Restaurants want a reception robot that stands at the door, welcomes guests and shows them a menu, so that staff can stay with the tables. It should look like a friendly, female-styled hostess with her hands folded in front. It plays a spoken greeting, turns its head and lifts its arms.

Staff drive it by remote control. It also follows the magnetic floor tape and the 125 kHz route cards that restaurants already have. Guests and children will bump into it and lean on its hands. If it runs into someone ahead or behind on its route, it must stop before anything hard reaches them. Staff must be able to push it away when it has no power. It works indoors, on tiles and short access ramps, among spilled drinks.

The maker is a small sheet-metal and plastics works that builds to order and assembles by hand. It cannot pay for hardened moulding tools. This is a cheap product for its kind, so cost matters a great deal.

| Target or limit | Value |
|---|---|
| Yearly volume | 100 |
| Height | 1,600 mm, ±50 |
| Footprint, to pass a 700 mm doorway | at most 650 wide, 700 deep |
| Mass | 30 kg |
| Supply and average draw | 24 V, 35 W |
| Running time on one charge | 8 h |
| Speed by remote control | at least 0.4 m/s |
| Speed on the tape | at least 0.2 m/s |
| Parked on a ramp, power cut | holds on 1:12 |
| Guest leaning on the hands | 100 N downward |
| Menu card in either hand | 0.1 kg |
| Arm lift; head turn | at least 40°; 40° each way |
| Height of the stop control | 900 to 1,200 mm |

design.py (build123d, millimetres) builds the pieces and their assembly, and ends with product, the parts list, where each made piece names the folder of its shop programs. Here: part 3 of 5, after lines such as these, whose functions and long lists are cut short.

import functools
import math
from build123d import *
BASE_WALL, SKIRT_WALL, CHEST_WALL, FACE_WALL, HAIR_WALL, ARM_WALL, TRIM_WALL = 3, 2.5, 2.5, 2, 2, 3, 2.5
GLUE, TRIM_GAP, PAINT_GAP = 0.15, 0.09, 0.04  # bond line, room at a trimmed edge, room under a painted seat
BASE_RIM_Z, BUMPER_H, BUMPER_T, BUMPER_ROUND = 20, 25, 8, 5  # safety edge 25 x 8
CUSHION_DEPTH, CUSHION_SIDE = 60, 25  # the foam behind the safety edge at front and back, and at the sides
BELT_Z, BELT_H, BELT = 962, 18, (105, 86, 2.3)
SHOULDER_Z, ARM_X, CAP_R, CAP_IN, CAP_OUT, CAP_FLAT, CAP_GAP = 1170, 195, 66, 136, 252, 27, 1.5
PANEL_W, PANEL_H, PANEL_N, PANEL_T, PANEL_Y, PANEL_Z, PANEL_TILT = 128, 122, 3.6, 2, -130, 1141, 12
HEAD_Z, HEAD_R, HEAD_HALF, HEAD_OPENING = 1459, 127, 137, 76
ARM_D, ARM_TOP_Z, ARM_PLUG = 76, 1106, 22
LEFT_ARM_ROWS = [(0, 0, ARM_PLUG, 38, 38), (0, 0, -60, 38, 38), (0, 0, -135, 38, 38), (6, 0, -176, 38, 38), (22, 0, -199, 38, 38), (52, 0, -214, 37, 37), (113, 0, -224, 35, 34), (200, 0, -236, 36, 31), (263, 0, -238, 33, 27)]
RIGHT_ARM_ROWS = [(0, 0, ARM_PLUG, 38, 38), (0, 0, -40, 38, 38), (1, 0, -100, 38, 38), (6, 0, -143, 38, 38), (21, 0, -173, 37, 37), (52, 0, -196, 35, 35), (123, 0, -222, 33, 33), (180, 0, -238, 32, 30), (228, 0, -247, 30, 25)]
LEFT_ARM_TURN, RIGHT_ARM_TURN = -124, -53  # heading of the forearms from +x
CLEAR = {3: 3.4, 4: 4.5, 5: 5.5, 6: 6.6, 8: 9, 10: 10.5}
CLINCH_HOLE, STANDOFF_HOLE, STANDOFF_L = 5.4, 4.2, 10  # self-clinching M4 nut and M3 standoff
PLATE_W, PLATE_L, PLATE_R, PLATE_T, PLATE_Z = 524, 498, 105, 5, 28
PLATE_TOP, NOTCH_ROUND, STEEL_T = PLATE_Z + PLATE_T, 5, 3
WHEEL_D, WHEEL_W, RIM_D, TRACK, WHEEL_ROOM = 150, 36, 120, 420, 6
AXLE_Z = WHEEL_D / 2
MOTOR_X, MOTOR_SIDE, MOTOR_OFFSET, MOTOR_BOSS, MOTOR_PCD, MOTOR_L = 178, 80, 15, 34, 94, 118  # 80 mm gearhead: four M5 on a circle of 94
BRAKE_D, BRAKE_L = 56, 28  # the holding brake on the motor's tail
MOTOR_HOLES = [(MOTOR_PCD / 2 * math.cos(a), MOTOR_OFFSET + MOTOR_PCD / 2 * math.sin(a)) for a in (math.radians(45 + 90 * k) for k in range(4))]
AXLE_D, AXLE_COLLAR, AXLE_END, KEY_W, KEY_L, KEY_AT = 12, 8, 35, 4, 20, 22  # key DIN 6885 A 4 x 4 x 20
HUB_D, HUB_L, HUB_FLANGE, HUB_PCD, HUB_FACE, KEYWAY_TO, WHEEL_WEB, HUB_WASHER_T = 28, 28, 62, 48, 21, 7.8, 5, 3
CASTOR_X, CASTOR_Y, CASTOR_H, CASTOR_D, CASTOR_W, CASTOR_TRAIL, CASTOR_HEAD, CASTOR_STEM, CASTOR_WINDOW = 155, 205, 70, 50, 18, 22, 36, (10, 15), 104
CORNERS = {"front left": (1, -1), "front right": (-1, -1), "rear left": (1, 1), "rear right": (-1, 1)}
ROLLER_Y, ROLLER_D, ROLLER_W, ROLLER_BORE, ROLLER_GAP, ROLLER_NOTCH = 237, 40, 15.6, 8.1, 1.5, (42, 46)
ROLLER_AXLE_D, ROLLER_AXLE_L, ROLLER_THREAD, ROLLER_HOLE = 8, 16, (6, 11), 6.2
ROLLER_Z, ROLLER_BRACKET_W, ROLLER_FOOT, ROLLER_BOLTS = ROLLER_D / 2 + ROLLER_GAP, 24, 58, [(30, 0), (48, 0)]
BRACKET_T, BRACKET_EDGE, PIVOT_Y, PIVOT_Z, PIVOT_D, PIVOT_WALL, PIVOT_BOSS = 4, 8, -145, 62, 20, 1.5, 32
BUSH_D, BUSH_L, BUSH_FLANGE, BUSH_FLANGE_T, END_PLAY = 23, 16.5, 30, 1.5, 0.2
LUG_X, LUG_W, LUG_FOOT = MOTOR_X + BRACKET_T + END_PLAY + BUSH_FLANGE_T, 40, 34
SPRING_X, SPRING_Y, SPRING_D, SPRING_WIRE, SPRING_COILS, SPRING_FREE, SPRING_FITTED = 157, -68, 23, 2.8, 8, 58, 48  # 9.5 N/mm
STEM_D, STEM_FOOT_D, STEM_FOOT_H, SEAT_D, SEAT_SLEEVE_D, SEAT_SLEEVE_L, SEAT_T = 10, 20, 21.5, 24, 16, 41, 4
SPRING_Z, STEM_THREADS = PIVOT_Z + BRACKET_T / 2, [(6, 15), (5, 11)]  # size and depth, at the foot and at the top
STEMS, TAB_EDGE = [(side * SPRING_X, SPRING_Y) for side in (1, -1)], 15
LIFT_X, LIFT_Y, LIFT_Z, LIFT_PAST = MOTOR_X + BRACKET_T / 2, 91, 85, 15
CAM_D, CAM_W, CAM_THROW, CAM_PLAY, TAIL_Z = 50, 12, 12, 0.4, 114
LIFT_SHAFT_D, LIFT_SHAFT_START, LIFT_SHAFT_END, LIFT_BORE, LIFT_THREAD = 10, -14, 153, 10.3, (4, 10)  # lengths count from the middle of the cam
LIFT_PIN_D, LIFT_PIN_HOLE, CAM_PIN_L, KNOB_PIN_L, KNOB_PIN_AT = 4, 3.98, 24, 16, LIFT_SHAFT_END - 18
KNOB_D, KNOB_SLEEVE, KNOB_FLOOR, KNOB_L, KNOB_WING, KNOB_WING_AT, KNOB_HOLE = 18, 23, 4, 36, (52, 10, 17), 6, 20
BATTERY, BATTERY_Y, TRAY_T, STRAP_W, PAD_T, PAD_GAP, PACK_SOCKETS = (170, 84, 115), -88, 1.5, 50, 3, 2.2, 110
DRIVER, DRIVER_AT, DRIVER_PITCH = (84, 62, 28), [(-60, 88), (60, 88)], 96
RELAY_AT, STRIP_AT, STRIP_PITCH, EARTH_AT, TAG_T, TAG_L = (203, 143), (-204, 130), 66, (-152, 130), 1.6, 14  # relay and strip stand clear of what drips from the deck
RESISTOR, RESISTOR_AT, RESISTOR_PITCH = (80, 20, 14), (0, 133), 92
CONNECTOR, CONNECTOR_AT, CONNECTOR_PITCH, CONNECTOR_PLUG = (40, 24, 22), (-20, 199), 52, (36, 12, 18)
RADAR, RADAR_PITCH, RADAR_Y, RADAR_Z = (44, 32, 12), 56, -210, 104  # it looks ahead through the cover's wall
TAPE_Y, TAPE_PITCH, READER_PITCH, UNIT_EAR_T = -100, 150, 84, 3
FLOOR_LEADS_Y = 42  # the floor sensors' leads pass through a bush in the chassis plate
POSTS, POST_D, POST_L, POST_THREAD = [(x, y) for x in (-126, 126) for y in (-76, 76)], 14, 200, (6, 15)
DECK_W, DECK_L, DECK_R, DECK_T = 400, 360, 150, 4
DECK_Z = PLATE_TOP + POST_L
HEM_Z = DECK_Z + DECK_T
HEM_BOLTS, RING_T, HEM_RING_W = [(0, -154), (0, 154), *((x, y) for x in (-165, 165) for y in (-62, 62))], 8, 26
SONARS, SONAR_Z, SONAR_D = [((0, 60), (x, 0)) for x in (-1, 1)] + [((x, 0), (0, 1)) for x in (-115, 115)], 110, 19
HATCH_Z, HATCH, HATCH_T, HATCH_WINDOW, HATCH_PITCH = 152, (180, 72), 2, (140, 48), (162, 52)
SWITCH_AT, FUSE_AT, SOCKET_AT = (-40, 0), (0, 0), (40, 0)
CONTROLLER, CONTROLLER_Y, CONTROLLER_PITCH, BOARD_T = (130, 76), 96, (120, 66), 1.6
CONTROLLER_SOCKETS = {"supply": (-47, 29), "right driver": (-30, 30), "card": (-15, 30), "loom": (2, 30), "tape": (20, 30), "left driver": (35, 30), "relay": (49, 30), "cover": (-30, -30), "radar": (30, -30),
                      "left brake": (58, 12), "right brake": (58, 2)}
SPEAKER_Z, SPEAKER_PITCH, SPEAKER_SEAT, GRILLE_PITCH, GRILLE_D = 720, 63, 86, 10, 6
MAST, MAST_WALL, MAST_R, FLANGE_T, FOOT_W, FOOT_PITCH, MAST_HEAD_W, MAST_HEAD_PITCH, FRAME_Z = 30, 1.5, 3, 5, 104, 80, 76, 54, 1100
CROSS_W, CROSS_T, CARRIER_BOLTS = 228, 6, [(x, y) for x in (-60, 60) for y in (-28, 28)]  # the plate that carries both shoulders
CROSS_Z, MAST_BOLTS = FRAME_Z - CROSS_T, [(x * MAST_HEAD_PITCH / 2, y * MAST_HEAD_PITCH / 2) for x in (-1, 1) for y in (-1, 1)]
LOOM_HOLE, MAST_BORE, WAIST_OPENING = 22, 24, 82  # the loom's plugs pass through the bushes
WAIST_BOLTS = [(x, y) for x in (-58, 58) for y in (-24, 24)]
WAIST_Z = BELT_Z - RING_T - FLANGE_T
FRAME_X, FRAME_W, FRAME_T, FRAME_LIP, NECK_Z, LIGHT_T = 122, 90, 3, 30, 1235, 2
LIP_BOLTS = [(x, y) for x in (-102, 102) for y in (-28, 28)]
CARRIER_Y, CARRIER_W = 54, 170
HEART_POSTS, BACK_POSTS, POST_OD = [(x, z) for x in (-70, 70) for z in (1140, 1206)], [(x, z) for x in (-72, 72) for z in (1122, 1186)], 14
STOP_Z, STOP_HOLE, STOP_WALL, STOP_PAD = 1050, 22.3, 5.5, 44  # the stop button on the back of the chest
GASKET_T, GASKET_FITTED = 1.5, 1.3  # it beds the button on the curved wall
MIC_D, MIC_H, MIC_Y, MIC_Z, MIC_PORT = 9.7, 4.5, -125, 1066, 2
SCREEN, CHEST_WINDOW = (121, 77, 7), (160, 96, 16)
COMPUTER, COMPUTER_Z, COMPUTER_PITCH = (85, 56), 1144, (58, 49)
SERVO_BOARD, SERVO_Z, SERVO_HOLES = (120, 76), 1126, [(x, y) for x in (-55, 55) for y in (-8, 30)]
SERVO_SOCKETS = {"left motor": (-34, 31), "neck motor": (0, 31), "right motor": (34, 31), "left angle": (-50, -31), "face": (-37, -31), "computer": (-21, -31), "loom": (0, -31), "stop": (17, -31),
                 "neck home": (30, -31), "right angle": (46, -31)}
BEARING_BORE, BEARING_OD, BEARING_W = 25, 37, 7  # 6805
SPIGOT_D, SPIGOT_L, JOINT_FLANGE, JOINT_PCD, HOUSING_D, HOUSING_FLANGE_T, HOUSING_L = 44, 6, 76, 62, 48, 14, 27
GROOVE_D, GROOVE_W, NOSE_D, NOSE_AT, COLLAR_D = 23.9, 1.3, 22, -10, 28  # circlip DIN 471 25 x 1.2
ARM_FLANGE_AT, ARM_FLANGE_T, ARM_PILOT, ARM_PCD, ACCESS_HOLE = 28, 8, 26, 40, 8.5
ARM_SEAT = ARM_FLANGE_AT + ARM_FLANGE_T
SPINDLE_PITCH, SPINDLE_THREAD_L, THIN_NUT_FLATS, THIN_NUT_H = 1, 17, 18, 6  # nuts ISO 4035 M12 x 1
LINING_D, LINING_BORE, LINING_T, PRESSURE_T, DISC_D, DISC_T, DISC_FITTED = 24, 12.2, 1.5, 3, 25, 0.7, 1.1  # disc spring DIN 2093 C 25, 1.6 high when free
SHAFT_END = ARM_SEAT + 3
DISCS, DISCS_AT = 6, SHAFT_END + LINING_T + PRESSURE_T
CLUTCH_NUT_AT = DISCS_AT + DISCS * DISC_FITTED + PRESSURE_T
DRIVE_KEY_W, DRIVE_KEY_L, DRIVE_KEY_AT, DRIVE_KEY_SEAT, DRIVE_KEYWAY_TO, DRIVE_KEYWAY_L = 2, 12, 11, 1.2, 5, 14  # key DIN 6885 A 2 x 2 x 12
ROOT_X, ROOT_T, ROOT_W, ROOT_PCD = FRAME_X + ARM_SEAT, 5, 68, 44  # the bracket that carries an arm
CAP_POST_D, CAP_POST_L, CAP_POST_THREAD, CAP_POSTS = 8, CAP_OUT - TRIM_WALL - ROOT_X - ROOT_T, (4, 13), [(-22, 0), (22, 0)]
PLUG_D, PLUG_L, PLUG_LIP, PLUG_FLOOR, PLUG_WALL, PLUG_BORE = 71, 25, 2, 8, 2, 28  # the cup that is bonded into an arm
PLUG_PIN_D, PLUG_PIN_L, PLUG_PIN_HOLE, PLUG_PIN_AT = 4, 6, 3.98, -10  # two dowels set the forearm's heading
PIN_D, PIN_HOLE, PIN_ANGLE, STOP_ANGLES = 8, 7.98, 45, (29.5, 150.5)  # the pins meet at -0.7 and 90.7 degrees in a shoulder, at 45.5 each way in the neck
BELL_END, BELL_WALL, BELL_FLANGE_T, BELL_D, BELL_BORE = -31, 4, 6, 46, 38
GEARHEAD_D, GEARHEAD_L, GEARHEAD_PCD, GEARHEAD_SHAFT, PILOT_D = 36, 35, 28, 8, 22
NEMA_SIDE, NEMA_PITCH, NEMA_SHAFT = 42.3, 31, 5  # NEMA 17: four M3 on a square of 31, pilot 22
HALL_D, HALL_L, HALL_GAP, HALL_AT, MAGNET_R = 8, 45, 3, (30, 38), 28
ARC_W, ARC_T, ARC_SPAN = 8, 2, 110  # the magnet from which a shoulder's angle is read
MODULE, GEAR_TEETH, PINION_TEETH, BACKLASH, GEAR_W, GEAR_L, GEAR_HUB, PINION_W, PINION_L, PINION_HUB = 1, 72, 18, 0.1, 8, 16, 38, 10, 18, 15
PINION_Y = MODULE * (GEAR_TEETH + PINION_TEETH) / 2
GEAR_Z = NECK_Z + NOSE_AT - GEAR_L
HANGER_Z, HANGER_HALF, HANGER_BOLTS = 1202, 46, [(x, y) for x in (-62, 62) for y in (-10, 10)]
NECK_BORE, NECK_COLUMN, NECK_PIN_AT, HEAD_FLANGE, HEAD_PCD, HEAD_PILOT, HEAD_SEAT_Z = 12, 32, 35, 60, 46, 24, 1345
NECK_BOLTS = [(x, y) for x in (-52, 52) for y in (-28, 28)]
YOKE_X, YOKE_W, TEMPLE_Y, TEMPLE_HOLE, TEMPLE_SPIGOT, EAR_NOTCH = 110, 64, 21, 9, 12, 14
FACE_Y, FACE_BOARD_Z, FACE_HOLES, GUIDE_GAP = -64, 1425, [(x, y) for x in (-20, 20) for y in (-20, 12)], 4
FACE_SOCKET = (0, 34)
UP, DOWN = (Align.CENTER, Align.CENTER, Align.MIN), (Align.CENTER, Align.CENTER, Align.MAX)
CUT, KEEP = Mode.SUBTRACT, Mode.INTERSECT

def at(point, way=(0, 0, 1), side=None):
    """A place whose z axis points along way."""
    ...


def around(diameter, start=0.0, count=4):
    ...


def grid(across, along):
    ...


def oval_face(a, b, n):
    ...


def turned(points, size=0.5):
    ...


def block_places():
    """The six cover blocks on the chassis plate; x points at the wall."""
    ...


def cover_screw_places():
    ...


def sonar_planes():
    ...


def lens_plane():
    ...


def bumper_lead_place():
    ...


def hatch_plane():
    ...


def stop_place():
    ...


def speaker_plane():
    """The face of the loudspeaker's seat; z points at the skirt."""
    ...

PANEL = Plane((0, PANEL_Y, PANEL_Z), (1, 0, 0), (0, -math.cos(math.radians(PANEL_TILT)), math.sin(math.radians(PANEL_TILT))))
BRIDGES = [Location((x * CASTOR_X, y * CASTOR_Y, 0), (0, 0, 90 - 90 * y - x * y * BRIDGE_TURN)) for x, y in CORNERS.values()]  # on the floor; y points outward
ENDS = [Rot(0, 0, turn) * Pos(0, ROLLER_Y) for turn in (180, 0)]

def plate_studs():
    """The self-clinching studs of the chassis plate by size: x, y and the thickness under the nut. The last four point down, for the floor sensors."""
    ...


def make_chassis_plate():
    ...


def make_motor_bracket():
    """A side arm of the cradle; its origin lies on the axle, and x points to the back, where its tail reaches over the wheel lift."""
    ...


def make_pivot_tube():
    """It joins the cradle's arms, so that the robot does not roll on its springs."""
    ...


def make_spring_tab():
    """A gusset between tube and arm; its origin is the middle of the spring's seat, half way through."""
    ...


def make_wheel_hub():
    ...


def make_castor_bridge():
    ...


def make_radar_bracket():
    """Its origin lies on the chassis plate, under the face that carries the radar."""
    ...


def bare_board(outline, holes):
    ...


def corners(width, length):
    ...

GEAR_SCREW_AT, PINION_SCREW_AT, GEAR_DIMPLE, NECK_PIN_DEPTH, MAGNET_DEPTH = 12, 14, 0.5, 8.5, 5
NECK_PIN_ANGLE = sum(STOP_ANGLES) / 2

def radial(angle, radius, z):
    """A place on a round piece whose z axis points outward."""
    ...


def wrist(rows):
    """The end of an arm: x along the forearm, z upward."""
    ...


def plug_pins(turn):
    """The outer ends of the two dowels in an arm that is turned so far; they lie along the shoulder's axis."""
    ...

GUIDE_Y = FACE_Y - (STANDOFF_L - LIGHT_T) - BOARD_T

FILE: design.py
def make_tyre():
    with BuildPart() as tyre:
        Cylinder(WHEEL_D / 2, WHEEL_W)
        fillet(tyre.edges().filter_by(GeomType.CIRCLE), 7)
        Cylinder(RIM_D / 2, WHEEL_W, mode=CUT)
    return tyre.part


CASTOR_AXLE = (-CASTOR_TRAIL, 0, CASTOR_D / 2 - CASTOR_H)


def make_castor_head():
    """Upper race, king pin and threaded stem."""
    r, (stem, length) = CASTOR_HEAD / 2, CASTOR_STEM
    with BuildPart() as head:
        revolve(turned([(0, -8.4), (8.5, -8.4), (8.5, -6.4), (6, -6.4), (6, -4), (r, -4), (r, 0), (stem / 2, 0), (stem / 2, length), (0, length)], 1), Axis.Z)
    return head.part


def make_castor_fork():
    with BuildPart() as fork:
        with BuildSketch(Plane.XZ):
            with Locations((CASTOR_AXLE[0], CASTOR_AXLE[2])):
                Circle(7.8)
            with Locations((0, -5.2)):
                Rectangle(25, 2)
            make_hull()
        extrude(amount=13, both=True)
        Box(2 * CASTOR_D, 22, 2 * CASTOR_H, mode=CUT)
        with BuildSketch(Plane.XY.offset(-4.2)):
            Circle(CASTOR_HEAD / 2)
            Circle(6.1, mode=CUT)
        extrude(amount=-2)
        with Locations(at(CASTOR_AXLE, (0, 1, 0))):
            Cylinder(3, 30)
    return fork.part


def make_castor_wheel():
    with BuildPart() as wheel:
        with Locations(at(CASTOR_AXLE, (0, 1, 0))):
            Cylinder(CASTOR_D / 2, CASTOR_W)
            fillet(wheel.edges().filter_by(GeomType.CIRCLE), 3.6)
            Cylinder(6.9, 21.6)
            Cylinder(3.1, 30, mode=CUT)
    return wheel.part


def make_roller_axle():
    """Its origin is on the shoulder's seat."""
    r, (size, length) = ROLLER_AXLE_D / 2, ROLLER_THREAD
    with BuildPart() as screw:
        revolve(turned([(0, -length), (size / 2, -length), (size / 2, -2.6), (2.3, -2.6), (2.3, 0), (r, 0), (r, ROLLER_AXLE_L), (6.5, ROLLER_AXLE_L), (6.5, ROLLER_AXLE_L + 5.5), (0, ROLLER_AXLE_L + 5.5)], 0.3), Axis.Z)
        with BuildSketch(screw.faces().sort_by(Axis.Z)[-1]):
            RegularPolygon(2, 6, major_radius=False)
        extrude(amount=-3.3, mode=CUT)
    return screw.part


def make_bush():
    """Its origin is under the flange."""
    r, end = PIVOT_D / 2 + 0.05, BUSH_FLANGE_T - BUSH_L
    with BuildPart() as bush:
        revolve(turned([(r, end), (BUSH_D / 2 - 0.4, end), (BUSH_D / 2, end + 0.8), (BUSH_D / 2, 0), (BUSH_FLANGE / 2, 0), (BUSH_FLANGE / 2, BUSH_FLANGE_T), (r + 1, BUSH_FLANGE_T), (r, BUSH_FLANGE_T - 1)], 0), Axis.Z)
    return bush.part


def make_battery():
    with BuildPart() as pack:
        Box(*BATTERY, align=UP)
        fillet(pack.edges(), 4)
        with Locations((0, BATTERY[1] / 2 - 9, BATTERY[2] - 1)), GridLocations(PACK_SOCKETS, 0, 2, 1):
            Box(18, 9, 10, align=UP)  # keyed sockets for charge and load
    return pack.part


def eared_box(size, pitch, ear_width):
    """A cased unit with two M4 ears."""
    with BuildPart() as case:
        Box(*size, align=UP)
        fillet(case.edges().filter_by(Axis.Z), 3)
        with BuildSketch():
            RectangleRounded(pitch + 10, ear_width, 3)
            with GridLocations(pitch, 0, 2, 1):
                Circle(CLEAR[4] / 2, mode=CUT)
        extrude(amount=UNIT_EAR_T)
    return case.part


def make_wheel_driver():
    with BuildPart() as driver:
        add(eared_box(DRIVER, DRIVER_PITCH, DRIVER[1]))
        with Locations((0, 0, DRIVER[2])):
            with GridLocations(8, 0, 9, 1):
                Box(4, DRIVER[1] - 30, 6, align=DOWN, mode=CUT)
            with GridLocations(0, DRIVER[1] - 12, 1, 2):
                Box(60, 9, 8, align=UP)  # plug-in terminals
    return driver.part


def make_terminal_strip():
    """A lid covers its screws; the wires enter from the sides."""
    with BuildPart() as strip:
        add(eared_box((STRIP_PITCH - 12, 22, 19), STRIP_PITCH, 22))
        with Locations((0, 0, 17)), GridLocations(8.5, 17, 6, 2):
            Box(7, 5, 8, align=DOWN, mode=CUT)
    return strip.part


def make_brake_resistor():
    with BuildPart() as resistor:
        add(eared_box(RESISTOR, RESISTOR_PITCH, RESISTOR[1]))
        with Locations((0, 0, RESISTOR[2])), GridLocations(0, 4, 1, 4):
            Box(RESISTOR[0], 1.5, 1.5, align=DOWN, mode=CUT)
    return resistor.part


def make_cover_connector():
    """The socket, with the cover's plug latched in it."""
    with BuildPart() as connector:
        add(eared_box(CONNECTOR, CONNECTOR_PITCH, 16))
        with Locations((0, 0, CONNECTOR[2])):
            Box(*CONNECTOR_PLUG, align=UP)
            with Locations((0, CONNECTOR_PLUG[1] / 2 + 1)):
                Box(8, 4, 14, align=UP)
    return connector.part


def make_radar():
    return eared_box(RADAR, RADAR_PITCH, 16)


def make_earth_tag():
    palm, tube, barrel = 8, 4.2, 7
    with BuildPart() as tag:
        with BuildSketch():
            Circle(palm / 2)
            with Locations((palm / 4, 0)):
                Rectangle(palm / 2 + 0.2, palm)
            Circle(2.15, mode=CUT)
        extrude(amount=TAG_T)
        with BuildSketch(Plane.YZ.offset(palm / 2)), Locations((0, TAG_T / 2)):
            RectangleRounded(palm, TAG_T, 0.2 * TAG_T)
        with BuildSketch(Plane.YZ.offset(TAG_L - barrel)), Locations((0, tube / 2)):
            RectangleRounded(tube, tube, tube / 2 - 0.02)
        loft()
        with Locations(at((TAG_L, 0, tube / 2), (-1, 0, 0))):
            Cylinder(tube / 2, barrel, align=UP)
            Cylinder(1.3, barrel, align=UP, mode=CUT)
        with Locations((TAG_L - barrel + 1.3, 0, tube)):
            Cylinder(0.8, tube, mode=CUT)
    return tag.part


def make_tape_sensor():
    return eared_box((TAPE_PITCH - 12, 25, 12), TAPE_PITCH, 16)


def make_card_reader():
    return eared_box((READER_PITCH - 12, 48, 12), READER_PITCH, 16)

def make_relay():
    with BuildPart() as relay:
        with BuildSketch():
            SlotCenterToCenter(12, 14)
            Circle(CLEAR[5] / 2, mode=CUT)
        extrude(amount=3)
        with Locations((22, 0)):
            Box(28, 28, 26, align=UP)
            with Locations((0, 0, 26)):
                Box(31, 31, 14, align=UP)  # sealed socket
        fillet(relay.edges().group_by(Axis.Z)[-1], 2)
    return relay.part


def snap_in(flange, hole, wall, depth, proud):
    """A round unit that snaps into a wall: the origin is in the wall's outer face."""
    r = hole / 2 - 0.1
    with BuildPart() as unit:
        revolve(turned([(0, -depth), (r, -depth), (r, -wall - 5), (r + 0.5, -wall), (r, -wall), (r, 0), (flange / 2, 0), (flange / 2 - proud / 2, proud), (0, proud)], 0), Axis.Z)
    return unit.part


def make_sonar():
    return snap_in(22, SONAR_D, BASE_WALL + 0.4, 18, 1.2)


def make_person_sensor():
    return snap_in(21, SONAR_D, BASE_WALL + 0.7, 13, 1.5)


def make_main_switch():
    with BuildPart() as switch:
        add(snap_in(26, 23, HATCH_T + 0.1, 17, 2.2))
        with Locations(Location((0, 0, 1.5), (10, 0, 0))):
            Cylinder(9.5, 5)
        with Locations((0, -3.5, -17), (0, 3.5, -17)):
            Box(6.3, 0.8, 8, align=DOWN)
    return switch.part


def make_stop_body():
    with BuildPart() as body:
        revolve(turned([(0, -13), (11, -13), (11, 0), (14.75, 0), (14.75, 11), (9.1, 11), (9.1, 4), (0, 4)]), Axis.Z)
    return body.part


def make_stop_head():
    with BuildPart() as head:
        with Locations((0, 0, 39)):
            Cylinder(20, 19, align=DOWN)
            fillet(head.edges().group_by(Axis.Z)[-1], 9.5)
            Cylinder(9.05, 30, align=DOWN)
    return head.part


def make_stop_nut():
    with BuildPart() as nut:
        Cylinder(14.5, 6, align=UP)
        with PolarLocations(14.5, 12):
            Cylinder(1.5, 6, align=UP, mode=CUT)
        Cylinder(11, 6, align=UP, mode=CUT)
    return nut.part


def make_stop_contacts():
    with BuildPart() as contacts:
        with Locations((0, 0, -13)):
            Box(29.5, 29.5, 6, align=DOWN)
            Box(9.7, 38, 34, align=DOWN)
    return contacts.part


def make_fuse_holder():
    with BuildPart() as holder:
        revolve(turned([(0, -36), (2, -36), (2, -28), (6, -28), (6, 0), (8, 0), (8, 3), (6.5, 3), (6.5, 12), (0, 12)]), Axis.Z)
    return holder.part


def make_charge_socket():
    with BuildPart() as socket:
        revolve(turned([(0, -18.5), (1.1, -18.5), (1.1, -14), (6, -14), (6, 0), (6.9, 0), (6.9, 2), (3.15, 2), (3.15, -8), (1.2, -8), (1.2, 1), (0, 1)], 0.3), Axis.Z)
    return socket.part


def make_speaker():
    """Its origin is in the flange's front face."""
    with BuildPart() as speaker:
        with BuildSketch():
            RectangleRounded(78, 78, 8)
            Circle(34, mode=CUT)
            with GridLocations(SPEAKER_PITCH, SPEAKER_PITCH, 2, 2):
                Circle(2, mode=CUT)
        extrude(amount=-2)
        revolve(turned([(0, -36), (24, -36), (24, -22), (28, -22), (36, -1), (33, -1), (30, -0.5), (27, -3), (9, -17), (0, -14)], 0), Axis.Z)
    return speaker.part


def make_screen():
    """Its cover glass is the white panel in the heart; the origin is the middle of its face."""
    with BuildPart() as screen:
        extrude(oval_face(PANEL_W / 2, PANEL_H / 2, PANEL_N), -PANEL_T)
        with BuildSketch(Plane.XY.offset(-PANEL_T)):
            RectangleRounded(*SCREEN[:2], 5)
        extrude(amount=-SCREEN[2])
        with Locations((0, 0, -PANEL_T - SCREEN[2])):
            Box(20, 10, 6, align=DOWN)
    return screen.part


def make_computer():
    with BuildPart() as computer:
        add(bare_board(corners(*COMPUTER), grid(*COMPUTER_PITCH)))
        with Locations((0, 0, BOARD_T)):
            Box(30, 30, 9, align=UP)
            with Locations((0, 0, 9)), GridLocations(5, 0, 5, 1):
                Box(2.5, 30, 6, align=DOWN, mode=CUT)
            with GridLocations(70, 18, 2, 2):
                Box(14, 14, 8, align=UP)
    return computer.part


def stepper(length, front=0.0):
    """The body of a NEMA 17 motor behind a face at that height."""
    with BuildPart() as motor:
        with Locations((0, 0, front)):
            Box(NEMA_SIDE, NEMA_SIDE, length, align=DOWN)
        chamfer(motor.edges().filter_by(Axis.Z), 4.5)
        with Locations((0, NEMA_SIDE / 2, front - length + 6)):
            Box(16, 8, 9)  # keyed socket
    return motor.part


def motor_shaft(diameter, length):
    with BuildPart() as shaft:
        revolve(turned([(0, -15), (diameter / 2 - 0.01, -15), (diameter / 2 - 0.01, length), (0, length)], 0.3), Axis.Z)
    return shaft.part


DRIVE_KEY = at((GEARHEAD_SHAFT / 2 - DRIVE_KEY_SEAT, 0, DRIVE_KEY_AT), (1, 0, 0), (0, 0, 1))


def make_shoulder_motor():
    with BuildPart() as motor:
        add(stepper(40, -GEARHEAD_L))
        Cylinder(GEARHEAD_D / 2, GEARHEAD_L, align=DOWN)
        Cylinder(PILOT_D / 2, 2, align=UP)
        Cylinder(GEARHEAD_SHAFT / 2 + 0.02, 30, mode=CUT)
        with Locations(*around(GEARHEAD_PCD, 45)):
            Cylinder(1.5, 6, align=DOWN, mode=CUT)
    return motor.part


def make_shoulder_motor_shaft():
    with BuildPart() as shaft:
        add(motor_shaft(GEARHEAD_SHAFT, 24))
        with BuildSketch(Plane(DRIVE_KEY)):
            SlotOverall(DRIVE_KEY_L, DRIVE_KEY_W)
        extrude(amount=DRIVE_KEY_W, mode=CUT)
    return shaft.part


def make_disc_spring():
    """As fitted."""
    with BuildPart() as disc:
        revolve(turned([(LINING_BORE / 2, DISC_FITTED - DISC_T), (DISC_D / 2, 0), (DISC_D / 2, DISC_T), (LINING_BORE / 2, DISC_FITTED)], 0), Axis.Z)
    return disc.part


def make_arc_magnet():
    with BuildPart() as magnet:
        with BuildSketch(Plane.XZ), Locations((math.hypot(*HALL_AT), ARC_T / 2)):
            Rectangle(ARC_W, ARC_T)
        revolve(axis=Axis.Z, revolution_arc=ARC_SPAN)
    return magnet.part


def make_neck_motor():
    with BuildPart() as motor:
        add(stepper(34))
        Cylinder(PILOT_D / 2, 2, align=UP)
        Cylinder(NEMA_SHAFT / 2 + 0.02, 30, mode=CUT)
        with GridLocations(NEMA_PITCH, NEMA_PITCH, 2, 2):
            Cylinder(1.5, 4.5, align=DOWN, mode=CUT)
    return motor.part


def make_neck_motor_shaft():
    with BuildPart() as shaft:
        add(motor_shaft(NEMA_SHAFT, 24))
        with Locations((NEMA_SHAFT / 2 - 0.5, 0, 24)):
            Box(2, NEMA_SHAFT, 15, align=(Align.MIN, Align.CENTER, Align.MAX), mode=CUT)
    return shaft.part


def make_circlip():
    with BuildPart() as clip:
        with BuildSketch():
            with Locations((0, 0.6)):
                Circle(GROOVE_D / 2 + 2.4)
            with Locations((0, -13)):
                Rectangle(12.2, 5.5)
            Circle(GROOVE_D / 2, mode=CUT)
            Rectangle(4.2, 20, align=(Align.CENTER, Align.MAX), mode=CUT)
            with Locations((-4.1, -13.6), (4.1, -13.6)):
                Circle(1, mode=CUT)
        extrude(amount=1.2)
    return clip.part


def make_cable_bush(panel):
    with BuildPart() as bush:
        add(snap_in(LOOM_HOLE + 3, LOOM_HOLE, panel + 0.2, 16, 1.6))
        Cylinder(LOOM_HOLE / 2 - 1.5, 40, mode=CUT)
    return bush.part


# ================================================================ Standard parts
HEADS = {"ISO4762": {3: (5.5, 3), 4: (7, 4), 5: (8.5, 5), 6: (10, 6), 8: (13, 8)}, "ISO7380": {3: (5.7, 1.65), 4: (7.6, 2.2), 5: (9.5, 2.75), 6: (10.5, 3.3)}, "TAPPING": {2.9: (5.5, 2.4)}}
SCREWS = {"Motor screw": ("ISO4762", 5, 12), "Hub screw": ("ISO7380", 5, 14), "Wheel screw": ("ISO7380", 5, 12), "Post screw": ("ISO7380", 6, 16),
          "Seat screw": ("ISO7380", 5, 12), "Knob screw": ("ISO4762", 4, 12), "Foot screw": ("ISO4762", 8, 20), "Hem screw": ("ISO7380", 5, 12), "Block screw": ("ISO7380", 5, 12),
          "Hatch screw": ("ISO7380", 4, 16), "Waist screw": ("ISO7380", 5, 16), "Frame screw": ("ISO4762", 5, 12), "Carrier screw": ("ISO7380", 4, 12), "Joint screw": ("ISO7380", 4, 25),
          "Gearhead screw": ("ISO4762", 3, 8), "Arm screw": ("ISO4762", 5, 12), "Root screw": ("ISO4762", 5, 12), "Housing screw": ("ISO7380", 4, 20), "Lip screw": ("ISO7380", 4, 10),
          "Hanger screw": ("ISO7380", 4, 6), "Stepper screw": ("ISO7380", 3, 6), "Neck screw": ("ISO7380", 4, 8), "Yoke screw": ("ISO4762", 4, 12), "Board screw": ("ISO7380", 3, 6),
          "Guide screw": ("ISO7380", 3, 12), "Shell screw": ("ISO4762", 4, 10), "Speaker screw": ("TAPPING", 2.9, 9.5), "Cover screw": ("ISO7380", 5, 12), "Mast screw": ("ISO4762", 6, 16),
          "Cap screw": ("ISO7380", 4, 10)}
STUDS = {"Chassis stud": (6, 18), "Strap stud": (5, 18), "Unit stud": (4, 15), "Radar stud": (4, 12), "Cap stud": (4, 16), "Ear stud": (5, 16)}
LOCK_NUTS = {"Chassis nut": 6, "Castor nut": CASTOR_STEM[0], "Roller nut": ROLLER_THREAD[0], "Strap nut": 5, "Unit nut": 4, "Radar nut": 4, "Foot nut": 8}
LOCK_NUT_SIZES = {4: (7, 3.2, 1.8), 5: (8, 4.7, 1.5), 6: (10, 5.2, 1.8), 8: (13, 6.8, 2.4), 10: (16, 8.4, 3)}  # ISO 10511: across flats, height, nylon collar
PINS = {"Stop pin": (PIN_D, 26), "Swing pin": (PIN_D, 22), "Neck stop pin": (PIN_D, 40), "Neck swing pin": (PIN_D, 28), "Plug pin": (PLUG_PIN_D, PLUG_PIN_L),
        "Cam pin": (LIFT_PIN_D, CAM_PIN_L), "Knob pin": (LIFT_PIN_D, KNOB_PIN_L)}
SET_SCREWS = {"Gear set screw": (4, 10), "Pinion set screw": (3, 5)}


@functools.cache
def make_screw(name):
    standard, d, length = SCREWS[name]
    across, high = HEADS[standard][d]
    tip = (0.1 * d, 0.8 * d) if standard == "TAPPING" else (0.38 * d, 0.12 * d)
    crown = [(across / 2, 0.9 * high), (0.45 * across, high)] if standard == "ISO4762" else [(across / 2, 0.2 * high), (0.42 * across, 0.6 * high), (0.25 * across, high)]
    with BuildPart() as screw:
        revolve(turned([(0, -length), (tip[0], -length), (d / 2, tip[1] - length), (d / 2, 0), (across / 2, 0), *crown, (0, high)], 0), Axis.Z)
        with BuildSketch(Plane.XY.offset(high)):
            RegularPolygon((0.4 if standard == "ISO4762" else 0.3) * d, 6, major_radius=False)
        extrude(amount=-0.55 * high, mode=CUT)
    return screw.part


@functools.cache
def make_set_screw(name):
    d, length = SET_SCREWS[name]
    with BuildPart() as screw:
        revolve(turned([(0, -length), (0.38 * d, -length), (d / 2, 0.12 * d - length), (d / 2, 0), (0, 0)], 0), Axis.Z)
        with BuildSketch():
            RegularPolygon(d / 4, 6, major_radius=False)
        extrude(amount=-0.4 * length, mode=CUT)
    return screw.part


@functools.cache
def make_nut(d, across, high, collar=0.0):
    with BuildPart() as nut:
        with BuildSketch():
            RegularPolygon(across / 2, 6, major_radius=False)
        extrude(amount=high)
        if collar:
            Cylinder(0.45 * across, high + collar, align=UP)
        Cylinder(d / 2, high + collar, align=UP, mode=CUT)
    return nut.part


@functools.cache
def make_round(outside, bore, low, high, edge=0.0):
    """A washer, ring, insert, standoff, stud, magnet or dowel."""
    with BuildPart() as part:
        revolve(turned([(bore / 2, low), (outside / 2, low), (outside / 2, high), (bore / 2, high)], edge), Axis.Z)
    return part.part


@functools.cache
def make_clinch_nut(d, hole, across):
    with BuildPart() as nut:
        revolve(turned([(d / 2, -0.9), (hole / 2, -0.9), (hole / 2, 0), (across / 2, 0), (across / 2, 2), (d / 2, 2)], 0), Axis.Z)
    return nut.part


def make_lock_nut(name):
    return make_nut(LOCK_NUTS[name], *LOCK_NUT_SIZES[LOCK_NUTS[name]])


def make_stud(name):
    d, length = STUDS[name]
    return make_round(d, 0, 0, length, 0.4)


def make_pin(name):
    d, length = PINS[name]
    return make_round(d, 0, 0, length, d / 10)


# ================================================================ Where everything stands
FLIP = Rot(180, 0, 0)
SIDES = (1, -1)  # the robot's left, then its right
AXLES = [at((side * MOTOR_X, 0, AXLE_Z), (side, 0, 0), (0, side, 0)) for side in SIDES]
HUBS = [axle * Pos(0, 0, AXLE_COLLAR) for axle in AXLES]
CASTORS = [Location((x * CASTOR_X, y * CASTOR_Y, CASTOR_H), (0, 0, -90)) for x, y in CORNERS.values()]
ROLLER_SEATS = [end * at((ROLLER_AXLE_L / 2, 0, ROLLER_Z), (-1, 0, 0), (0, 1, 0)) for end in ENDS]
LIFT = at((LIFT_X, LIFT_Y, LIFT_Z), (0, 1, 0), (0, 0, -1))
SHOULDERS = [at((side * FRAME_X, 0, SHOULDER_Z), (side, 0, 0), (0, side, 0)) for side in SIDES]
NECK = Pos(0, 0, NECK_Z)
JOINTS = [*SHOULDERS, NECK]
HOUSINGS = [SHOULDERS[0] * Rot(0, 0, -90), SHOULDERS[1], NECK]
CAPS = [Location((0, 0, SHOULDER_Z), (0, 0, turn)) for turn in (0, 180)]
ARMS = [Location((side * ARM_X, 0, ARM_TOP_Z), (0, 0, turn)) for side, turn in zip(SIDES, (LEFT_ARM_TURN, RIGHT_ARM_TURN))]
PINION = Pos(0, PINION_Y, GEAR_Z - 1)
SERVO = at((0, CARRIER_Y - LIGHT_T + STANDOFF_L, SERVO_Z), (0, 1, 0), (-1, 0, 0))
TABLET = at((0, LIGHT_T - CARRIER_Y - STANDOFF_L, COMPUTER_Z), (0, -1, 0), (1, 0, 0))
MAIN = Pos(0, CONTROLLER_Y, HEM_Z - STANDOFF_L) * FLIP  # it hangs under the deck, where the lifted cover leaves it free
FACE = at((0, GUIDE_Y + BOARD_T, FACE_BOARD_Z), (0, -1, 0), (1, 0, 0))
EARS = [at((side * YOKE_X, 0, HEAD_Z), (side, 0, 0), (0, side, 0)) for side in SIDES]


def spread(places, points, z=0.0, turn=Location()):
    """Each of the points, at height z, in each of the places."""
    return [place * Pos(x, y, z) * turn for place in (places if isinstance(places, list) else [places]) for x, y in points]


def level(points, z, turn=Location()):
    return spread(Location(), points, z, turn)


def places():
    """The place of every copy, by piece."""
    here, both, origin = [Location()], [Location(), Rot(0, 0, 180)], [(0, 0)]
    hatch, speaker, blocks = hatch_plane().location, speaker_plane().location, block_places()
    front = hatch * Pos(0, 0, HATCH_T)
    stop, radar = stop_place(), at((0, RADAR_Y, RADAR_Z), (0, -1, 0), (1, 0, 0))
    halls = [at((side * FRAME_X, HALL_AT[0], SHOULDER_Z + HALL_AT[1]), (side, 0, 0), (0, 1, 0)) for side in SIDES]
    neck_hall = Pos(0, -MAGNET_R, HANGER_Z + LIGHT_T)
    heart_posts = [at((x, -CARRIER_Y, z), (0, 1, 0)) for x, z in HEART_POSTS]
    back_posts = [at((x, CARRIER_Y, z), (0, 1, 0)) for x, z in BACK_POSTS]
    temples = [at((x * YOKE_X, y * TEMPLE_Y, HEAD_Z), (x, 0, 0)) for y in (-1, 1) for x in SIDES]
    boards = [*spread(MAIN, grid(*CONTROLLER_PITCH)), *spread(SERVO, SERVO_HOLES), *spread(TABLET, grid(*COMPUTER_PITCH))]
    roots = [Pos(side * ARM_X, 0, ARM_TOP_Z + ARM_PLUG) for side in SIDES]
    studs = {size: [stud[:2] for stud in row] for size, row in plate_studs().items()}
    nuts = {size: [Pos(x, y, PLATE_TOP + thickness) for x, y, thickness in row] for size, row in plate_studs().items()}
    discs = [Pos(0, 0, DISCS_AT + (k + k % 2) * DISC_FITTED) * Rot(180 * (k % 2), 0, 0) for k in range(DISCS)]
    return {
        "Chassis plate": level(origin, PLATE_Z),
        "Motor bracket": [at((x, 0, AXLE_Z), (1, 0, 0), (0, 1, 0)) for x in (MOTOR_X, -MOTOR_X - BRACKET_T)], "Pivot tube": [at((0, PIVOT_Y, PIVOT_Z), (1, 0, 0))],
        "Spring tab": [Location((*stem, PIVOT_Z), (0, turn, 0)) for stem, turn in zip(STEMS, (0, 180))],
        "Wheel motor": AXLES, "Wheel motor shaft": AXLES, "Wheel hub": HUBS,
        "Key": [axle * at((AXLE_D / 2 - 2.5, 0, KEY_AT), (1, 0, 0), (0, 0, 1)) for axle in AXLES],
        "Wheel centre": spread(AXLES, origin, TRACK / 2 - MOTOR_X), "Tyre": spread(AXLES, origin, TRACK / 2 - MOTOR_X),
        "Motor screw": spread(AXLES, MOTOR_HOLES, BRACKET_T), "Hub washer": spread(HUBS, origin, HUB_L), "Hub screw": spread(HUBS, origin, HUB_L + HUB_WASHER_T),
        "Wheel screw": spread(HUBS, around(HUB_PCD, 45), HUB_FACE + WHEEL_WEB),
        "Chassis stud": level(studs[6], PLATE_Z), "Chassis nut": nuts[6],
        "Castor bridge": spread(BRIDGES, origin, PLATE_TOP), "Castor head": CASTORS, "Castor fork": CASTORS, "Castor wheel": CASTORS, "Castor nut": spread(CASTORS, origin, STEEL_T),
        "Radar bracket": level([(0, RADAR_Y)], PLATE_TOP), "Radar": [radar],
        "Radar stud": spread(radar, around(RADAR_PITCH, count=2), -LIGHT_T), "Radar nut": spread(radar, around(RADAR_PITCH, count=2), UNIT_EAR_T),
        "Cradle lug": [Location((side * LUG_X, PIVOT_Y, PLATE_TOP), (0, 0, turn)) for side, turn in zip(SIDES, (0, 180))],
        "Bush": [at((side * LUG_X, PIVOT_Y, PIVOT_Z), (-side, 0, 0)) for side in SIDES],
        "Spring stem": level(STEMS, PLATE_TOP), "Wheel spring": level(STEMS, SPRING_Z),
        "Spring seat": level(STEMS, SPRING_Z + SPRING_FITTED), "Seat screw": level(STEMS, SPRING_Z + SPRING_FITTED + SEAT_T),
        "Roller bracket": spread(ENDS, origin, PLATE_TOP), "Roller": spread(ROLLER_SEATS, origin, (ROLLER_AXLE_L - ROLLER_W) / 2),
        "Roller axle": ROLLER_SEATS, "Roller nut": spread(ROLLER_SEATS, origin, -BRACKET_T, FLIP),
        "Lift stand": level([(LIFT_X, LIFT_Y)], PLATE_TOP), "Lift shaft": [LIFT], "Lift cam": [LIFT * Pos(CAM_THROW, 0)], "Cam pin": [LIFT * radial(180, -CAM_PIN_L / 2, 0)],
        "Knob pin": [LIFT * radial(180, -KNOB_PIN_L / 2, KNOB_PIN_AT)], "Lift knob": spread(LIFT, origin, LIFT_SHAFT_END), "Knob screw": spread(LIFT, origin, LIFT_SHAFT_END + KNOB_FLOOR),
        "Battery tray": level([(0, BATTERY_Y)], PLATE_TOP), "Battery": level([(0, BATTERY_Y)], PLATE_TOP + TRAY_T), "Battery strap": level([(0, BATTERY_Y)], PLATE_TOP + TRAY_T),
        "Battery pad": level([(0, BATTERY_Y)], PLATE_TOP + TRAY_T + BATTERY[2] + PAD_GAP - PAD_T),
        "Strap stud": level(studs[5], PLATE_Z), "Strap nut": nuts[5],
        "Wheel driver": level(DRIVER_AT, PLATE_TOP), "Relay": level([RELAY_AT], PLATE_TOP), "Terminal strip": level([STRIP_AT], PLATE_TOP),
        "Brake resistor": level([RESISTOR_AT], PLATE_TOP), "Cover connector": level([CONNECTOR_AT], PLATE_TOP),
        "Tape sensor": level([(0, TAPE_Y)], PLATE_Z, FLIP), "Card reader": level(origin, PLATE_Z, FLIP), "Chassis bush": level([(0, FLOOR_LEADS_Y)], PLATE_Z, FLIP),
        "Unit stud": level(studs[4][:-4], PLATE_Z) + level(studs[4][-4:], PLATE_TOP, FLIP),
        "Unit nut": nuts[4][:-4] + level(studs[4][-4:], PLATE_Z - UNIT_EAR_T, FLIP),
        "Earth tag": level([EARTH_AT], PLATE_TOP),
        "Deck post": level(POSTS, PLATE_TOP), "Deck": level(origin, DECK_Z),
        "Post screw": level(STEMS + POSTS, PLATE_Z, FLIP) + level(POSTS, HEM_Z),
        "Controller board": [MAIN], "Servo board": [SERVO], "Computer": [TABLET], "Face board": [FACE],
        "Standoff": spread([*boards, *spread(FACE, FACE_HOLES)], origin, -STANDOFF_L), "Board screw": spread(boards, origin, BOARD_T),
        "Mast foot": level(origin, HEM_Z), "Mast": level(origin, HEM_Z + FLANGE_T), "Waist plate": level(origin, WAIST_Z), "Mast head": level(origin, CROSS_Z - FLANGE_T),
        "Cross plate": level(origin, CROSS_Z), "Mast screw": level(MAST_BOLTS, FRAME_Z + FRAME_T),
        "Deck bush": level(origin, DECK_Z, FLIP), "Cable bush": [Pos(0, 0, FRAME_Z + FRAME_T + LIGHT_T), Pos(0, 0, HANGER_Z + LIGHT_T)],
        "Foot screw": level(grid(FOOT_PITCH, FOOT_PITCH), HEM_Z + FLANGE_T), "Foot nut": level(grid(FOOT_PITCH, FOOT_PITCH), DECK_Z, FLIP),
        "Skirt front": here, "Skirt back": here, "Hem ring": level(origin, HEM_Z), "Waist ring": level(origin, BELT_Z - RING_T), "Skirt batten": both,
        "Hem screw": level(HEM_BOLTS, DECK_Z, FLIP), "Belt": level(origin, BELT_Z), "Waist screw": level(WAIST_BOLTS, BELT_Z + 3),
        "Speaker seat": [speaker], "Speaker": [speaker], "Speaker screw": spread(speaker, grid(SPEAKER_PITCH, SPEAKER_PITCH), -2, FLIP),
        "Bumper": level(origin, BASE_RIM_Z), "Bumper cushion": spread(both, origin, BASE_RIM_Z),
        "Base cover": here, "Large hood": here, "Small hood": here, "Well seal": here, "Cover block": blocks, "Block screw": spread(blocks, origin, -PLATE_T, FLIP),
        "Cover screw": cover_screw_places(), "Cover insert": spread(cover_screw_places(), origin, -BASE_WALL - 2 * GLUE),
        "Sonar": [plane.location for plane in sonar_planes()], "Person sensor": [lens_plane().location],
        "Hatch": [hatch], "Hatch frame": [hatch], "Hatch screw": spread(front, grid(*HATCH_PITCH)), "Hatch insert": spread(hatch, grid(*HATCH_PITCH), -14, FLIP),
        "Stop body": [stop], "Stop head": [stop], "Stop gasket": [stop], "Stop contacts": [stop], "Stop nut": spread(stop, origin, -GASKET_FITTED - STOP_WALL, FLIP),
        "Main switch": spread(front, [SWITCH_AT]), "Fuse holder": spread(front, [FUSE_AT]), "Charge socket": spread(front, [SOCKET_AT]), "Panel nut": spread(hatch, [FUSE_AT, SOCKET_AT], 0, FLIP),
        "Insert": [*level(HEM_BOLTS, HEM_Z, FLIP), *spread(blocks, origin, 0, FLIP), *spread(EARS, origin, 0, FLIP)],
        "Shoulder frame": level(origin, FRAME_Z), "Board carrier": level(origin, FRAME_Z + FRAME_T),
        "Frame screw": level(LIP_BOLTS, CROSS_Z, FLIP), "Frame nut": level(LIP_BOLTS, FRAME_Z + FRAME_T), "Carrier screw": level(CARRIER_BOLTS, FRAME_Z + FRAME_T + LIGHT_T),
        "Clinch nut": [*level(LIP_BOLTS, NECK_Z - DECK_T - FRAME_T, FLIP), *spread(back_posts, origin, -LIGHT_T, FLIP), *spread(temples, origin, -FRAME_T, FLIP)],
        "Bearing housing": HOUSINGS, "Bearing spacer": spread(JOINTS, origin, BEARING_W - SPIGOT_L), "Circlip": spread(JOINTS, origin, -SPIGOT_L - GROOVE_W),
        "Outer ring": [joint * Pos(0, 0, z) for joint in JOINTS for z in (-SPIGOT_L, HOUSING_L - BEARING_W)],
        "Inner ring": [joint * Pos(0, 0, z) for joint in JOINTS for z in (-SPIGOT_L, HOUSING_L - BEARING_W)],
        "Stop pin": spread(HOUSINGS[:2], [around(JOINT_PCD, angle)[0] for angle in STOP_ANGLES]), "Neck stop pin": spread(NECK, [around(JOINT_PCD, angle)[0] for angle in STOP_ANGLES]),
        "Swing pin": spread(SHOULDERS, around(JOINT_PCD, PIN_ANGLE)[:1], ARM_SEAT + ROOT_T - 1, FLIP), "Neck swing pin": [NECK * radial(NECK_PIN_ANGLE, NECK_COLUMN / 2 - NECK_PIN_DEPTH, NECK_PIN_AT)],
        "Shoulder shaft": SHOULDERS, "Motor bell": SHOULDERS, "Shoulder motor": spread(SHOULDERS, origin, BELL_END, Rot(0, 0, 180)), "Shoulder motor shaft": spread(SHOULDERS, origin, BELL_END),
        "Gearhead screw": spread(SHOULDERS, around(GEARHEAD_PCD, 45), BELL_END + BELL_WALL), "Joint screw": spread(SHOULDERS, around(JOINT_PCD), HOUSING_FLANGE_T),
        "Drive key": spread(SHOULDERS, origin, BELL_END, DRIVE_KEY), "Clutch spindle": SHOULDERS,
        "Clutch lining": [joint * Pos(0, 0, z) for joint in SHOULDERS for z in (NOSE_AT - LINING_T, SHAFT_END)], "Disc spring": [joint * disc for joint in SHOULDERS for disc in discs],
        "Pressure washer": [joint * Pos(0, 0, z - PRESSURE_T) for joint in SHOULDERS for z in (DISCS_AT, CLUTCH_NUT_AT)],
        "Clutch nut": [joint * Pos(0, 0, CLUTCH_NUT_AT + z) for joint in SHOULDERS for z in (0, THIN_NUT_H)],
        "Shoulder cap": CAPS, "Arm bracket": CAPS, "Arm screw": spread(SHOULDERS, around(ARM_PCD, 45), ARM_SEAT + ROOT_T),
        "Cap stud": spread(SHOULDERS, CAP_POSTS, ARM_SEAT), "Cap post": spread(SHOULDERS, CAP_POSTS, ARM_SEAT + ROOT_T), "Cap screw": spread(SHOULDERS, CAP_POSTS, CAP_OUT - FRAME_X),
        "Left arm": ARMS[:1], "Right arm": ARMS[1:], "Left hand": [ARMS[0] * wrist(LEFT_ARM_ROWS)], "Right hand": [ARMS[1] * wrist(RIGHT_ARM_ROWS)],
        "Arm plug": roots, "Plug pin": [root * pin * Pos(0, 0, -PLUG_PIN_L) for root in roots for pin in plug_pins(0)], "Root screw": spread(roots, around(ROOT_PCD, 45), PLUG_LIP + ROOT_T),
        "Angle sensor": spread(halls, origin, ARM_SEAT - HALL_GAP), "Home sensor": [neck_hall * Pos(0, 0, 4)],
        "Sensor nut": [place * turn for place, t in zip([*halls, neck_hall], (FRAME_T, FRAME_T, LIGHT_T)) for turn in (Location(), Pos(0, 0, -t) * FLIP)],
        "Arc magnet": spread(SHOULDERS, origin, ARM_SEAT - ARC_T, Rot(0, 0, 90 - ARC_SPAN / 2)), "Magnet": [Pos(0, -MAGNET_R, GEAR_Z + GEAR_W - MAGNET_DEPTH)],
        "Neck plate": level(origin, NECK_Z - DECK_T), "Lip screw": level(LIP_BOLTS, NECK_Z), "Housing screw": spread(NECK, around(JOINT_PCD), HOUSING_FLANGE_T),
        "Neck nut": spread(NECK, around(JOINT_PCD), -DECK_T, FLIP),
        "Neck shaft": [NECK], "Neck gear": level(origin, GEAR_Z), "Neck pinion": [PINION],
        "Gear set screw": [radial(0, NOSE_D / 2 - GEAR_DIMPLE - 0.44 + SET_SCREWS["Gear set screw"][1], GEAR_Z + GEAR_SCREW_AT)],
        "Pinion set screw": [PINION * radial(0, NEMA_SHAFT / 2 - 0.5 + SET_SCREWS["Pinion set screw"][1], PINION_SCREW_AT)],
        "Motor hanger": level(origin, HANGER_Z), "Hanger screw": level(HANGER_BOLTS, NECK_Z - DECK_T - LIGHT_T, FLIP),
        "Neck motor": level([(0, PINION_Y)], HANGER_Z), "Neck motor shaft": level([(0, PINION_Y)], HANGER_Z),
        "Stepper screw": spread(Pos(0, PINION_Y), grid(NEMA_PITCH, NEMA_PITCH), HANGER_Z + LIGHT_T),
        "Chest front": here, "Chest back": here, "Back frame": here, "Heart": [PANEL.location],
        "Screen": [PANEL.location], "Side lap": both, "Shoulder lap": both, "Microphone": [at((0, MIC_Y, MIC_Z), (0, -1, 0))], "Heart insert": spread(heart_posts, origin, -PAINT_GAP),
        "Shell screw": spread(heart_posts, origin, LIGHT_T) + spread(back_posts + temples, origin, 4),
        "Neck": here, "Neck screw": level(NECK_BOLTS, NECK_Z + 3), "Collar": here,
        "Head yoke": level(origin, HEAD_SEAT_Z), "Face bracket": level(origin, HEAD_SEAT_Z + FRAME_T), "Yoke screw": level(around(HEAD_PCD, 45), HEAD_SEAT_Z + FRAME_T + LIGHT_T),
        "Light guide": here, "Guide screw": spread(FACE, FACE_HOLES, BOARD_T + GUIDE_GAP + 2),
        "Helmet front": here, "Helmet back": here, "Fringe": here, "Visor": here, "Face mask": here, "Left lock": here, "Right lock": here, "Helmet lap": here,
        "Temple block": [Pos(0, 0, HEAD_Z) * Rot(*turn) * Pos(0, 0, -HEAD_Z) for turn in ((180, 0, 0), (0, 0, 180), (0, 0, 0), (0, 180, 0))],
        "Ear stud": spread(EARS, origin, -FRAME_T), "Ear": EARS,
    }


# ================================================================ Cables
def cable(d, colour, *corners, on=lambda point: "frame"):
    """A cable along straight runs, with round bends at the corners; on names the body that a point moves with."""
    points = [Vector(corner) for corner in corners]
    runs = [b - a for a, b in zip(points, points[1:])]
    room = [run.length / (1 if k in (0, len(runs) - 1) else 2) - 0.5 for k, run in enumerate(runs)]
    through = [(points[0], runs[0])]
    for k, corner in enumerate(points[1:-1]):
        lead = min(4.5 * d * math.tan(math.radians(runs[k].get_angle(runs[k + 1])) / 2), room[k], room[k + 1])
        through += [(corner - runs[k].normalized() * lead, runs[k]), (corner + runs[k + 1].normalized() * lead, runs[k + 1])]
    through.append((points[-1], runs[-1]))
    return {"d": d, "finish": f"{colour} plastic",
            "through": [[on(p), [round(v, 1) for v in p], [round(v, 3) for v in way.normalized()]] for p, way in through]}


def plug(place, *reach):
    """Points along the z axis of a place."""
    return [(place * Pos(0, 0, z)).position for z in reach]


def over(x, y, *heights):
    return [(x, y, z) for z in heights]

def controller(socket, low, pin=0):
    """From a socket of the controller down to a height."""
    return plug(MAIN * Pos(*CONTROLLER_SOCKETS[socket]) * Pos(pin, 0), BOARD_T, MAIN.position.Z - low)


def strip_pole(k, z, row):
    """From a height down into a pole of the terminal strip, at its front (-1) or back (1)."""
    x, y, mouth = STRIP_AT[0] + 8.5 * (k - 3.5), STRIP_AT[1], PLATE_TOP + 13
    return [*over(x, y + 34 * row, z, mouth), (x, y + 6 * row, mouth)]


def base_cables():
    lid = PLATE_TOP + DRIVER[2] + 8
    blade = lambda turn, z: over(RELAY_AT[0] + 22 + 8.5 * math.cos(turn * math.pi / 2), RELAY_AT[1] + 8.5 * math.sin(turn * math.pi / 2), z, PLATE_TOP + 40)
    pack = lambda side, x, z: over(side * PACK_SOCKETS / 2 + x, BATTERY_Y + BATTERY[1] / 2 - 9, PLATE_TOP + TRAY_T + BATTERY[2] + 9, z)
    socket = lambda k, z: [*over(CONNECTOR_AT[0] + 9 * (k - 2.5), CONNECTOR_AT[1] - 42, z, PLATE_TOP + 11), (CONNECTOR_AT[0] + 9 * (k - 2.5), CONNECTOR_AT[1] - CONNECTOR[1] / 2, PLATE_TOP + 11)]
    resistor = lambda side, z: over(RESISTOR_AT[0] + side * (RESISTOR[0] / 2 - 6), RESISTOR_AT[1], z, PLATE_TOP + RESISTOR[2])
    sprung = lambda p: "cradle" if p.Y < 1 else "frame"
    return [
        cable(3, "red", *pack(1, 6, 182), *socket(3, 182)),
        cable(3, "red", *socket(1, 92)[::-1], *strip_pole(6, 92, 1)),
        cable(3, "black", *pack(1, -6, 190), (-100, 104, 190), *strip_pole(1, 160, 1)),
        cable(4, "black", *pack(-1, 0, 186), (-62, 110, 186), *socket(2, 170)),
        cable(6, "grey", *controller("cover", 200), *socket(4, 150)),
        cable(3, "black", *strip_pole(1, 128, -1)[::-1], (*STRIP_AT, 128), *over(EARTH_AT[0] + 40, EARTH_AT[1], 128, PLATE_TOP + 2.1), (EARTH_AT[0] + TAG_L, EARTH_AT[1], PLATE_TOP + 2.1)),
        cable(3, "red", *strip_pole(5, 128, 1)[::-1], (0, 170, 128), *blade(2, 128)),
        cable(3, "orange", *blade(1, 135)[::-1], (0, 170, 135), *strip_pole(4, 135, 1)),
        cable(3, "orange", *blade(0, 110)[::-1], (180, 160, 110), *resistor(1, 110)),
        cable(3, "black", *resistor(-1, 110)[::-1], (-180, 145, 110), *strip_pole(2, 110, 1)),
        *(cable(5, "black", *strip_pole(k, z, -1)[::-1], (STRIP_AT[0] + 20, STRIP_AT[1], z), *over(x - 20, y + 25, z, lid)) for k, z, (x, y) in zip((2, 3), (104, 116), DRIVER_AT)),
        *(cable(6, "black", *over(x + math.copysign(22, x), y - 25, lid, 176), *over(math.copysign(MOTOR_X - MOTOR_L + 14, x), 0, 176, AXLE_Z + MOTOR_OFFSET + 48), on=sprung) for x, y in DRIVER_AT),
        *(cable(3, "black", *controller(f"{name} brake", 168), *over(side * (MOTOR_X - MOTOR_L - BRAKE_L / 2), 0, 168, AXLE_Z + MOTOR_OFFSET + BRAKE_D / 2), on=sprung) for name, side in zip(("left", "right"), SIDES)),
        cable(4, "grey", *controller("supply", 200), (-100, 110, 200), *strip_pole(3, 172, 1)),
        *(cable(3, "grey", *controller(f"{name} driver", 160), *over(side * 38, DRIVER_AT[0][1] - 25, 120, lid)) for name, side in zip(("left", "right"), SIDES)),
        cable(3, "grey", *controller("relay", 196), *blade(3, 150)),
        cable(3, "grey", *controller("card", 150), *over(-3, FLOOR_LEADS_Y, 110, 22), (-3, 24, 22)),
        cable(3, "grey", *controller("tape", 150), *over(4, FLOOR_LEADS_Y, 110, 21), (56, FLOOR_LEADS_Y, 21), (56, TAPE_Y + 12.5, 21)),
        cable(3, "grey", *controller("radar", 188), (98, 90, 188), (98, -120, 188), *over(0, RADAR_Y - RADAR[2] / 2, 165, RADAR_Z + RADAR[1] / 2)),
    ]


def cover_cables():
    """They run along the cover's wall, clear of the deck, and drop to one plug; the drop lets the cover rise until a hand reaches the plug."""
    hatch, high = hatch_plane().location * Pos(0, 0, HATCH_T), 196
    panel = lambda centre, x, y, *reach: plug(hatch * Pos(centre[0] + x, centre[1] + y), *reach)
    pin = lambda k, row: over(CONNECTOR_AT[0] + 7 * (k - 3), CONNECTOR_AT[1] + 3 * row, high, PLATE_TOP + CONNECTOR[2] + CONNECTOR_PLUG[2])
    right_side, left_side, right_rear, left_rear = (plug(plane.location, -18, -36) for plane in sonar_planes())
    return [
        cable(3, "red", *panel(FUSE_AT, 0, 0, -36, -68), (30, 190, high), *pin(5, -1)),
        cable(3, "red", *panel(FUSE_AT, -4, 0, -28, -52), *panel(SWITCH_AT, 0, 3.5, -52, -25)),
        cable(3, "red", *panel(SWITCH_AT, 0, -3.5, -25, -62), (44, 197, high + 9), *pin(4, -1)),
        cable(4, "black", *panel(SOCKET_AT, 0, 0, -18.5, -56), (-56, 204, high), *pin(3, -1)),
        cable(3, "grey", *right_side, (-238, 104, 150), (-215, 175, high), *pin(1, -1)),
        cable(3, "grey", *left_side, (238, 104, 150), (205, 195, high), *pin(5, 1)),
        cable(3, "grey", *right_rear, (-105, 222, high + 6), *pin(2, 1)),
        cable(3, "grey", *left_rear, (105, 222, high + 6), *pin(4, 1)),
        cable(3, "grey", *plug(lens_plane().location, -13, -30), (-70, -222, high), (-200, -195, high), (-243, -90, high), (-243, 110, high), (-205, 190, high), *pin(1, 1)),
        cable(2, "grey", *plug(bumper_lead_place(), CUSHION_SIDE + 1, -18), (-250, 112, 150), (-215, 190, high - 8), (-120, 228, high - 8), (-50, 224, high), *pin(3, 1)),
    ]


def upper_cables():
    back, front, top, inside, loop = 84, -90, 1178, 37, 988
    socket = lambda name, y=back, pin=0: plug(SERVO * Pos(*SERVO_SOCKETS[name]) * Pos(pin, 0), BOARD_T, y - SERVO.position.Y)
    port = lambda x, z, reach: plug(TABLET * Pos(x, z), BOARD_T + 8, reach)
    stepper_x, stepper_z = FRAME_X + BELL_END - GEARHEAD_L - 34, SHOULDER_Z - NEMA_SIDE / 2 - 4
    sides = list(zip(("left", "right"), SIDES))
    return [
        cable(5, "black", *controller("loom", 196), *over(0, 3, 196, FRAME_Z + 20), *over(-37, inside, FRAME_Z + 20, top), (-37, back, top), *socket("loom")[::-1]),
        *(cable(3, "black", *socket(f"{name} motor", 78), (side * 27, 78, top + 2), *over(side * 27, inside, top + 2, 1126), *over(side * stepper_x, 0, 1126, stepper_z)) for name, side in sides),
        cable(3, "black", *socket("neck motor", 86), (0, 86, HANGER_Z - 23), (0, PINION_Y + NEMA_SIDE / 2 + 4, HANGER_Z - 26)),
        *(cable(3, "grey", *socket(f"{name} angle"), (side * 43, back, top), (side * 43, 44, top), (side * 62, HALL_AT[0], SHOULDER_Z + HALL_AT[1]), (side * (ROOT_X - HALL_GAP - HALL_L), HALL_AT[0], SHOULDER_Z + HALL_AT[1]))
          for name, side in sides),
        cable(3, "grey", *socket("neck home", 80), (-32, 80, top - 6), *over(-32, inside, top - 6, 1116), *over(0, -MAGNET_R, 1116, HANGER_Z + LIGHT_T + 4 - HALL_L)),
        cable(3, "grey", *socket("computer", pin=2.5), (37, back, 1196.5), (37, front, 1196.5), *port(37, 9, 28)[::-1]),
        *(cable(2, colour, *socket("computer", back + 2 + 3 * k, -1.25 - 2.5 * k), (40 + 3 * k, back + 2 + 3 * k, 1192.5), (40 + 3 * k, front + 3 + 3 * k, 1192.5), *port(33 - 3 * k, 12, 25 - 3 * k)[::-1]) for k, colour in enumerate(("black", "red"))),
        cable(3, "grey", *socket("face", 80), (32, 80, top - 6), *over(32, inside, top - 6, 1134), *over(0, 0, 1134, 1215, 1390), (0, -25, FACE_BOARD_Z + FACE_SOCKET[1]), *plug(FACE * Pos(*FACE_SOCKET), 0), on=lambda p: "head" if p.Z > HEAD_SEAT_Z else "frame"),
        *(cable(2, "grey", *socket("stop", 80, 1.25 * k), (-24 + 2 * k, 80, STOP_Z + 20), (-24 + 2 * k, 26, STOP_Z + 8 + 12 * k), *plug(stop_place() * Pos(0, 12 * k), -66, -47)) for k in (-1, 1)),
        # The leads of microphone and screen hang in service loops in front of the mast: the chest's front comes 240 forward before either is taut
        cable(2, "grey", *port(-35, -9, 24), (-35, -60, loop), (0, -60, loop), (0, -84, MIC_Z), (0, MIC_Y + MIC_H, MIC_Z)),
        cable(2, "black", *port(-35, 9, 22), (-52, -84, 1100), (-52, -48, loop), (14, -48, loop), (14, -86, 1090), *plug(PANEL.location, -PANEL_T - SCREEN[2] - 22, -PANEL_T - SCREEN[2] - 6)),
        *(cable(2, colour, *port(35 + k, -9, 26), (34 + k, -70, 1070), *over(34 + k, 0, 1000, 900), *plug(speaker_plane().location * Pos(-4 * k, 0), -70, -36)) for k, colour in ((-1.5, "black"), (1.5, "red"))),
    ]


if __name__ == "__main__":
    PLACES = places()
    assembly = Compound(children=[
        *[place * make_chassis_plate() for place in PLACES["Chassis plate"]],  # Chassis plate
        *[place * make_motor_bracket() for place in PLACES["Motor bracket"]],  # Motor bracket
        *[place * make_pivot_tube() for place in PLACES["Pivot tube"]],  # Pivot tube
        *[place * make_spring_tab() for place in PLACES["Spring tab"]],  # Spring tab
        *[place * make_wheel_hub() for place in PLACES["Wheel hub"]],  # Wheel hub
        *[place * make_castor_bridge() for place in PLACES["Castor bridge"]],  # Castor bridge
        *[place * make_radar_bracket() for place in PLACES["Radar bracket"]],  # Radar bracket
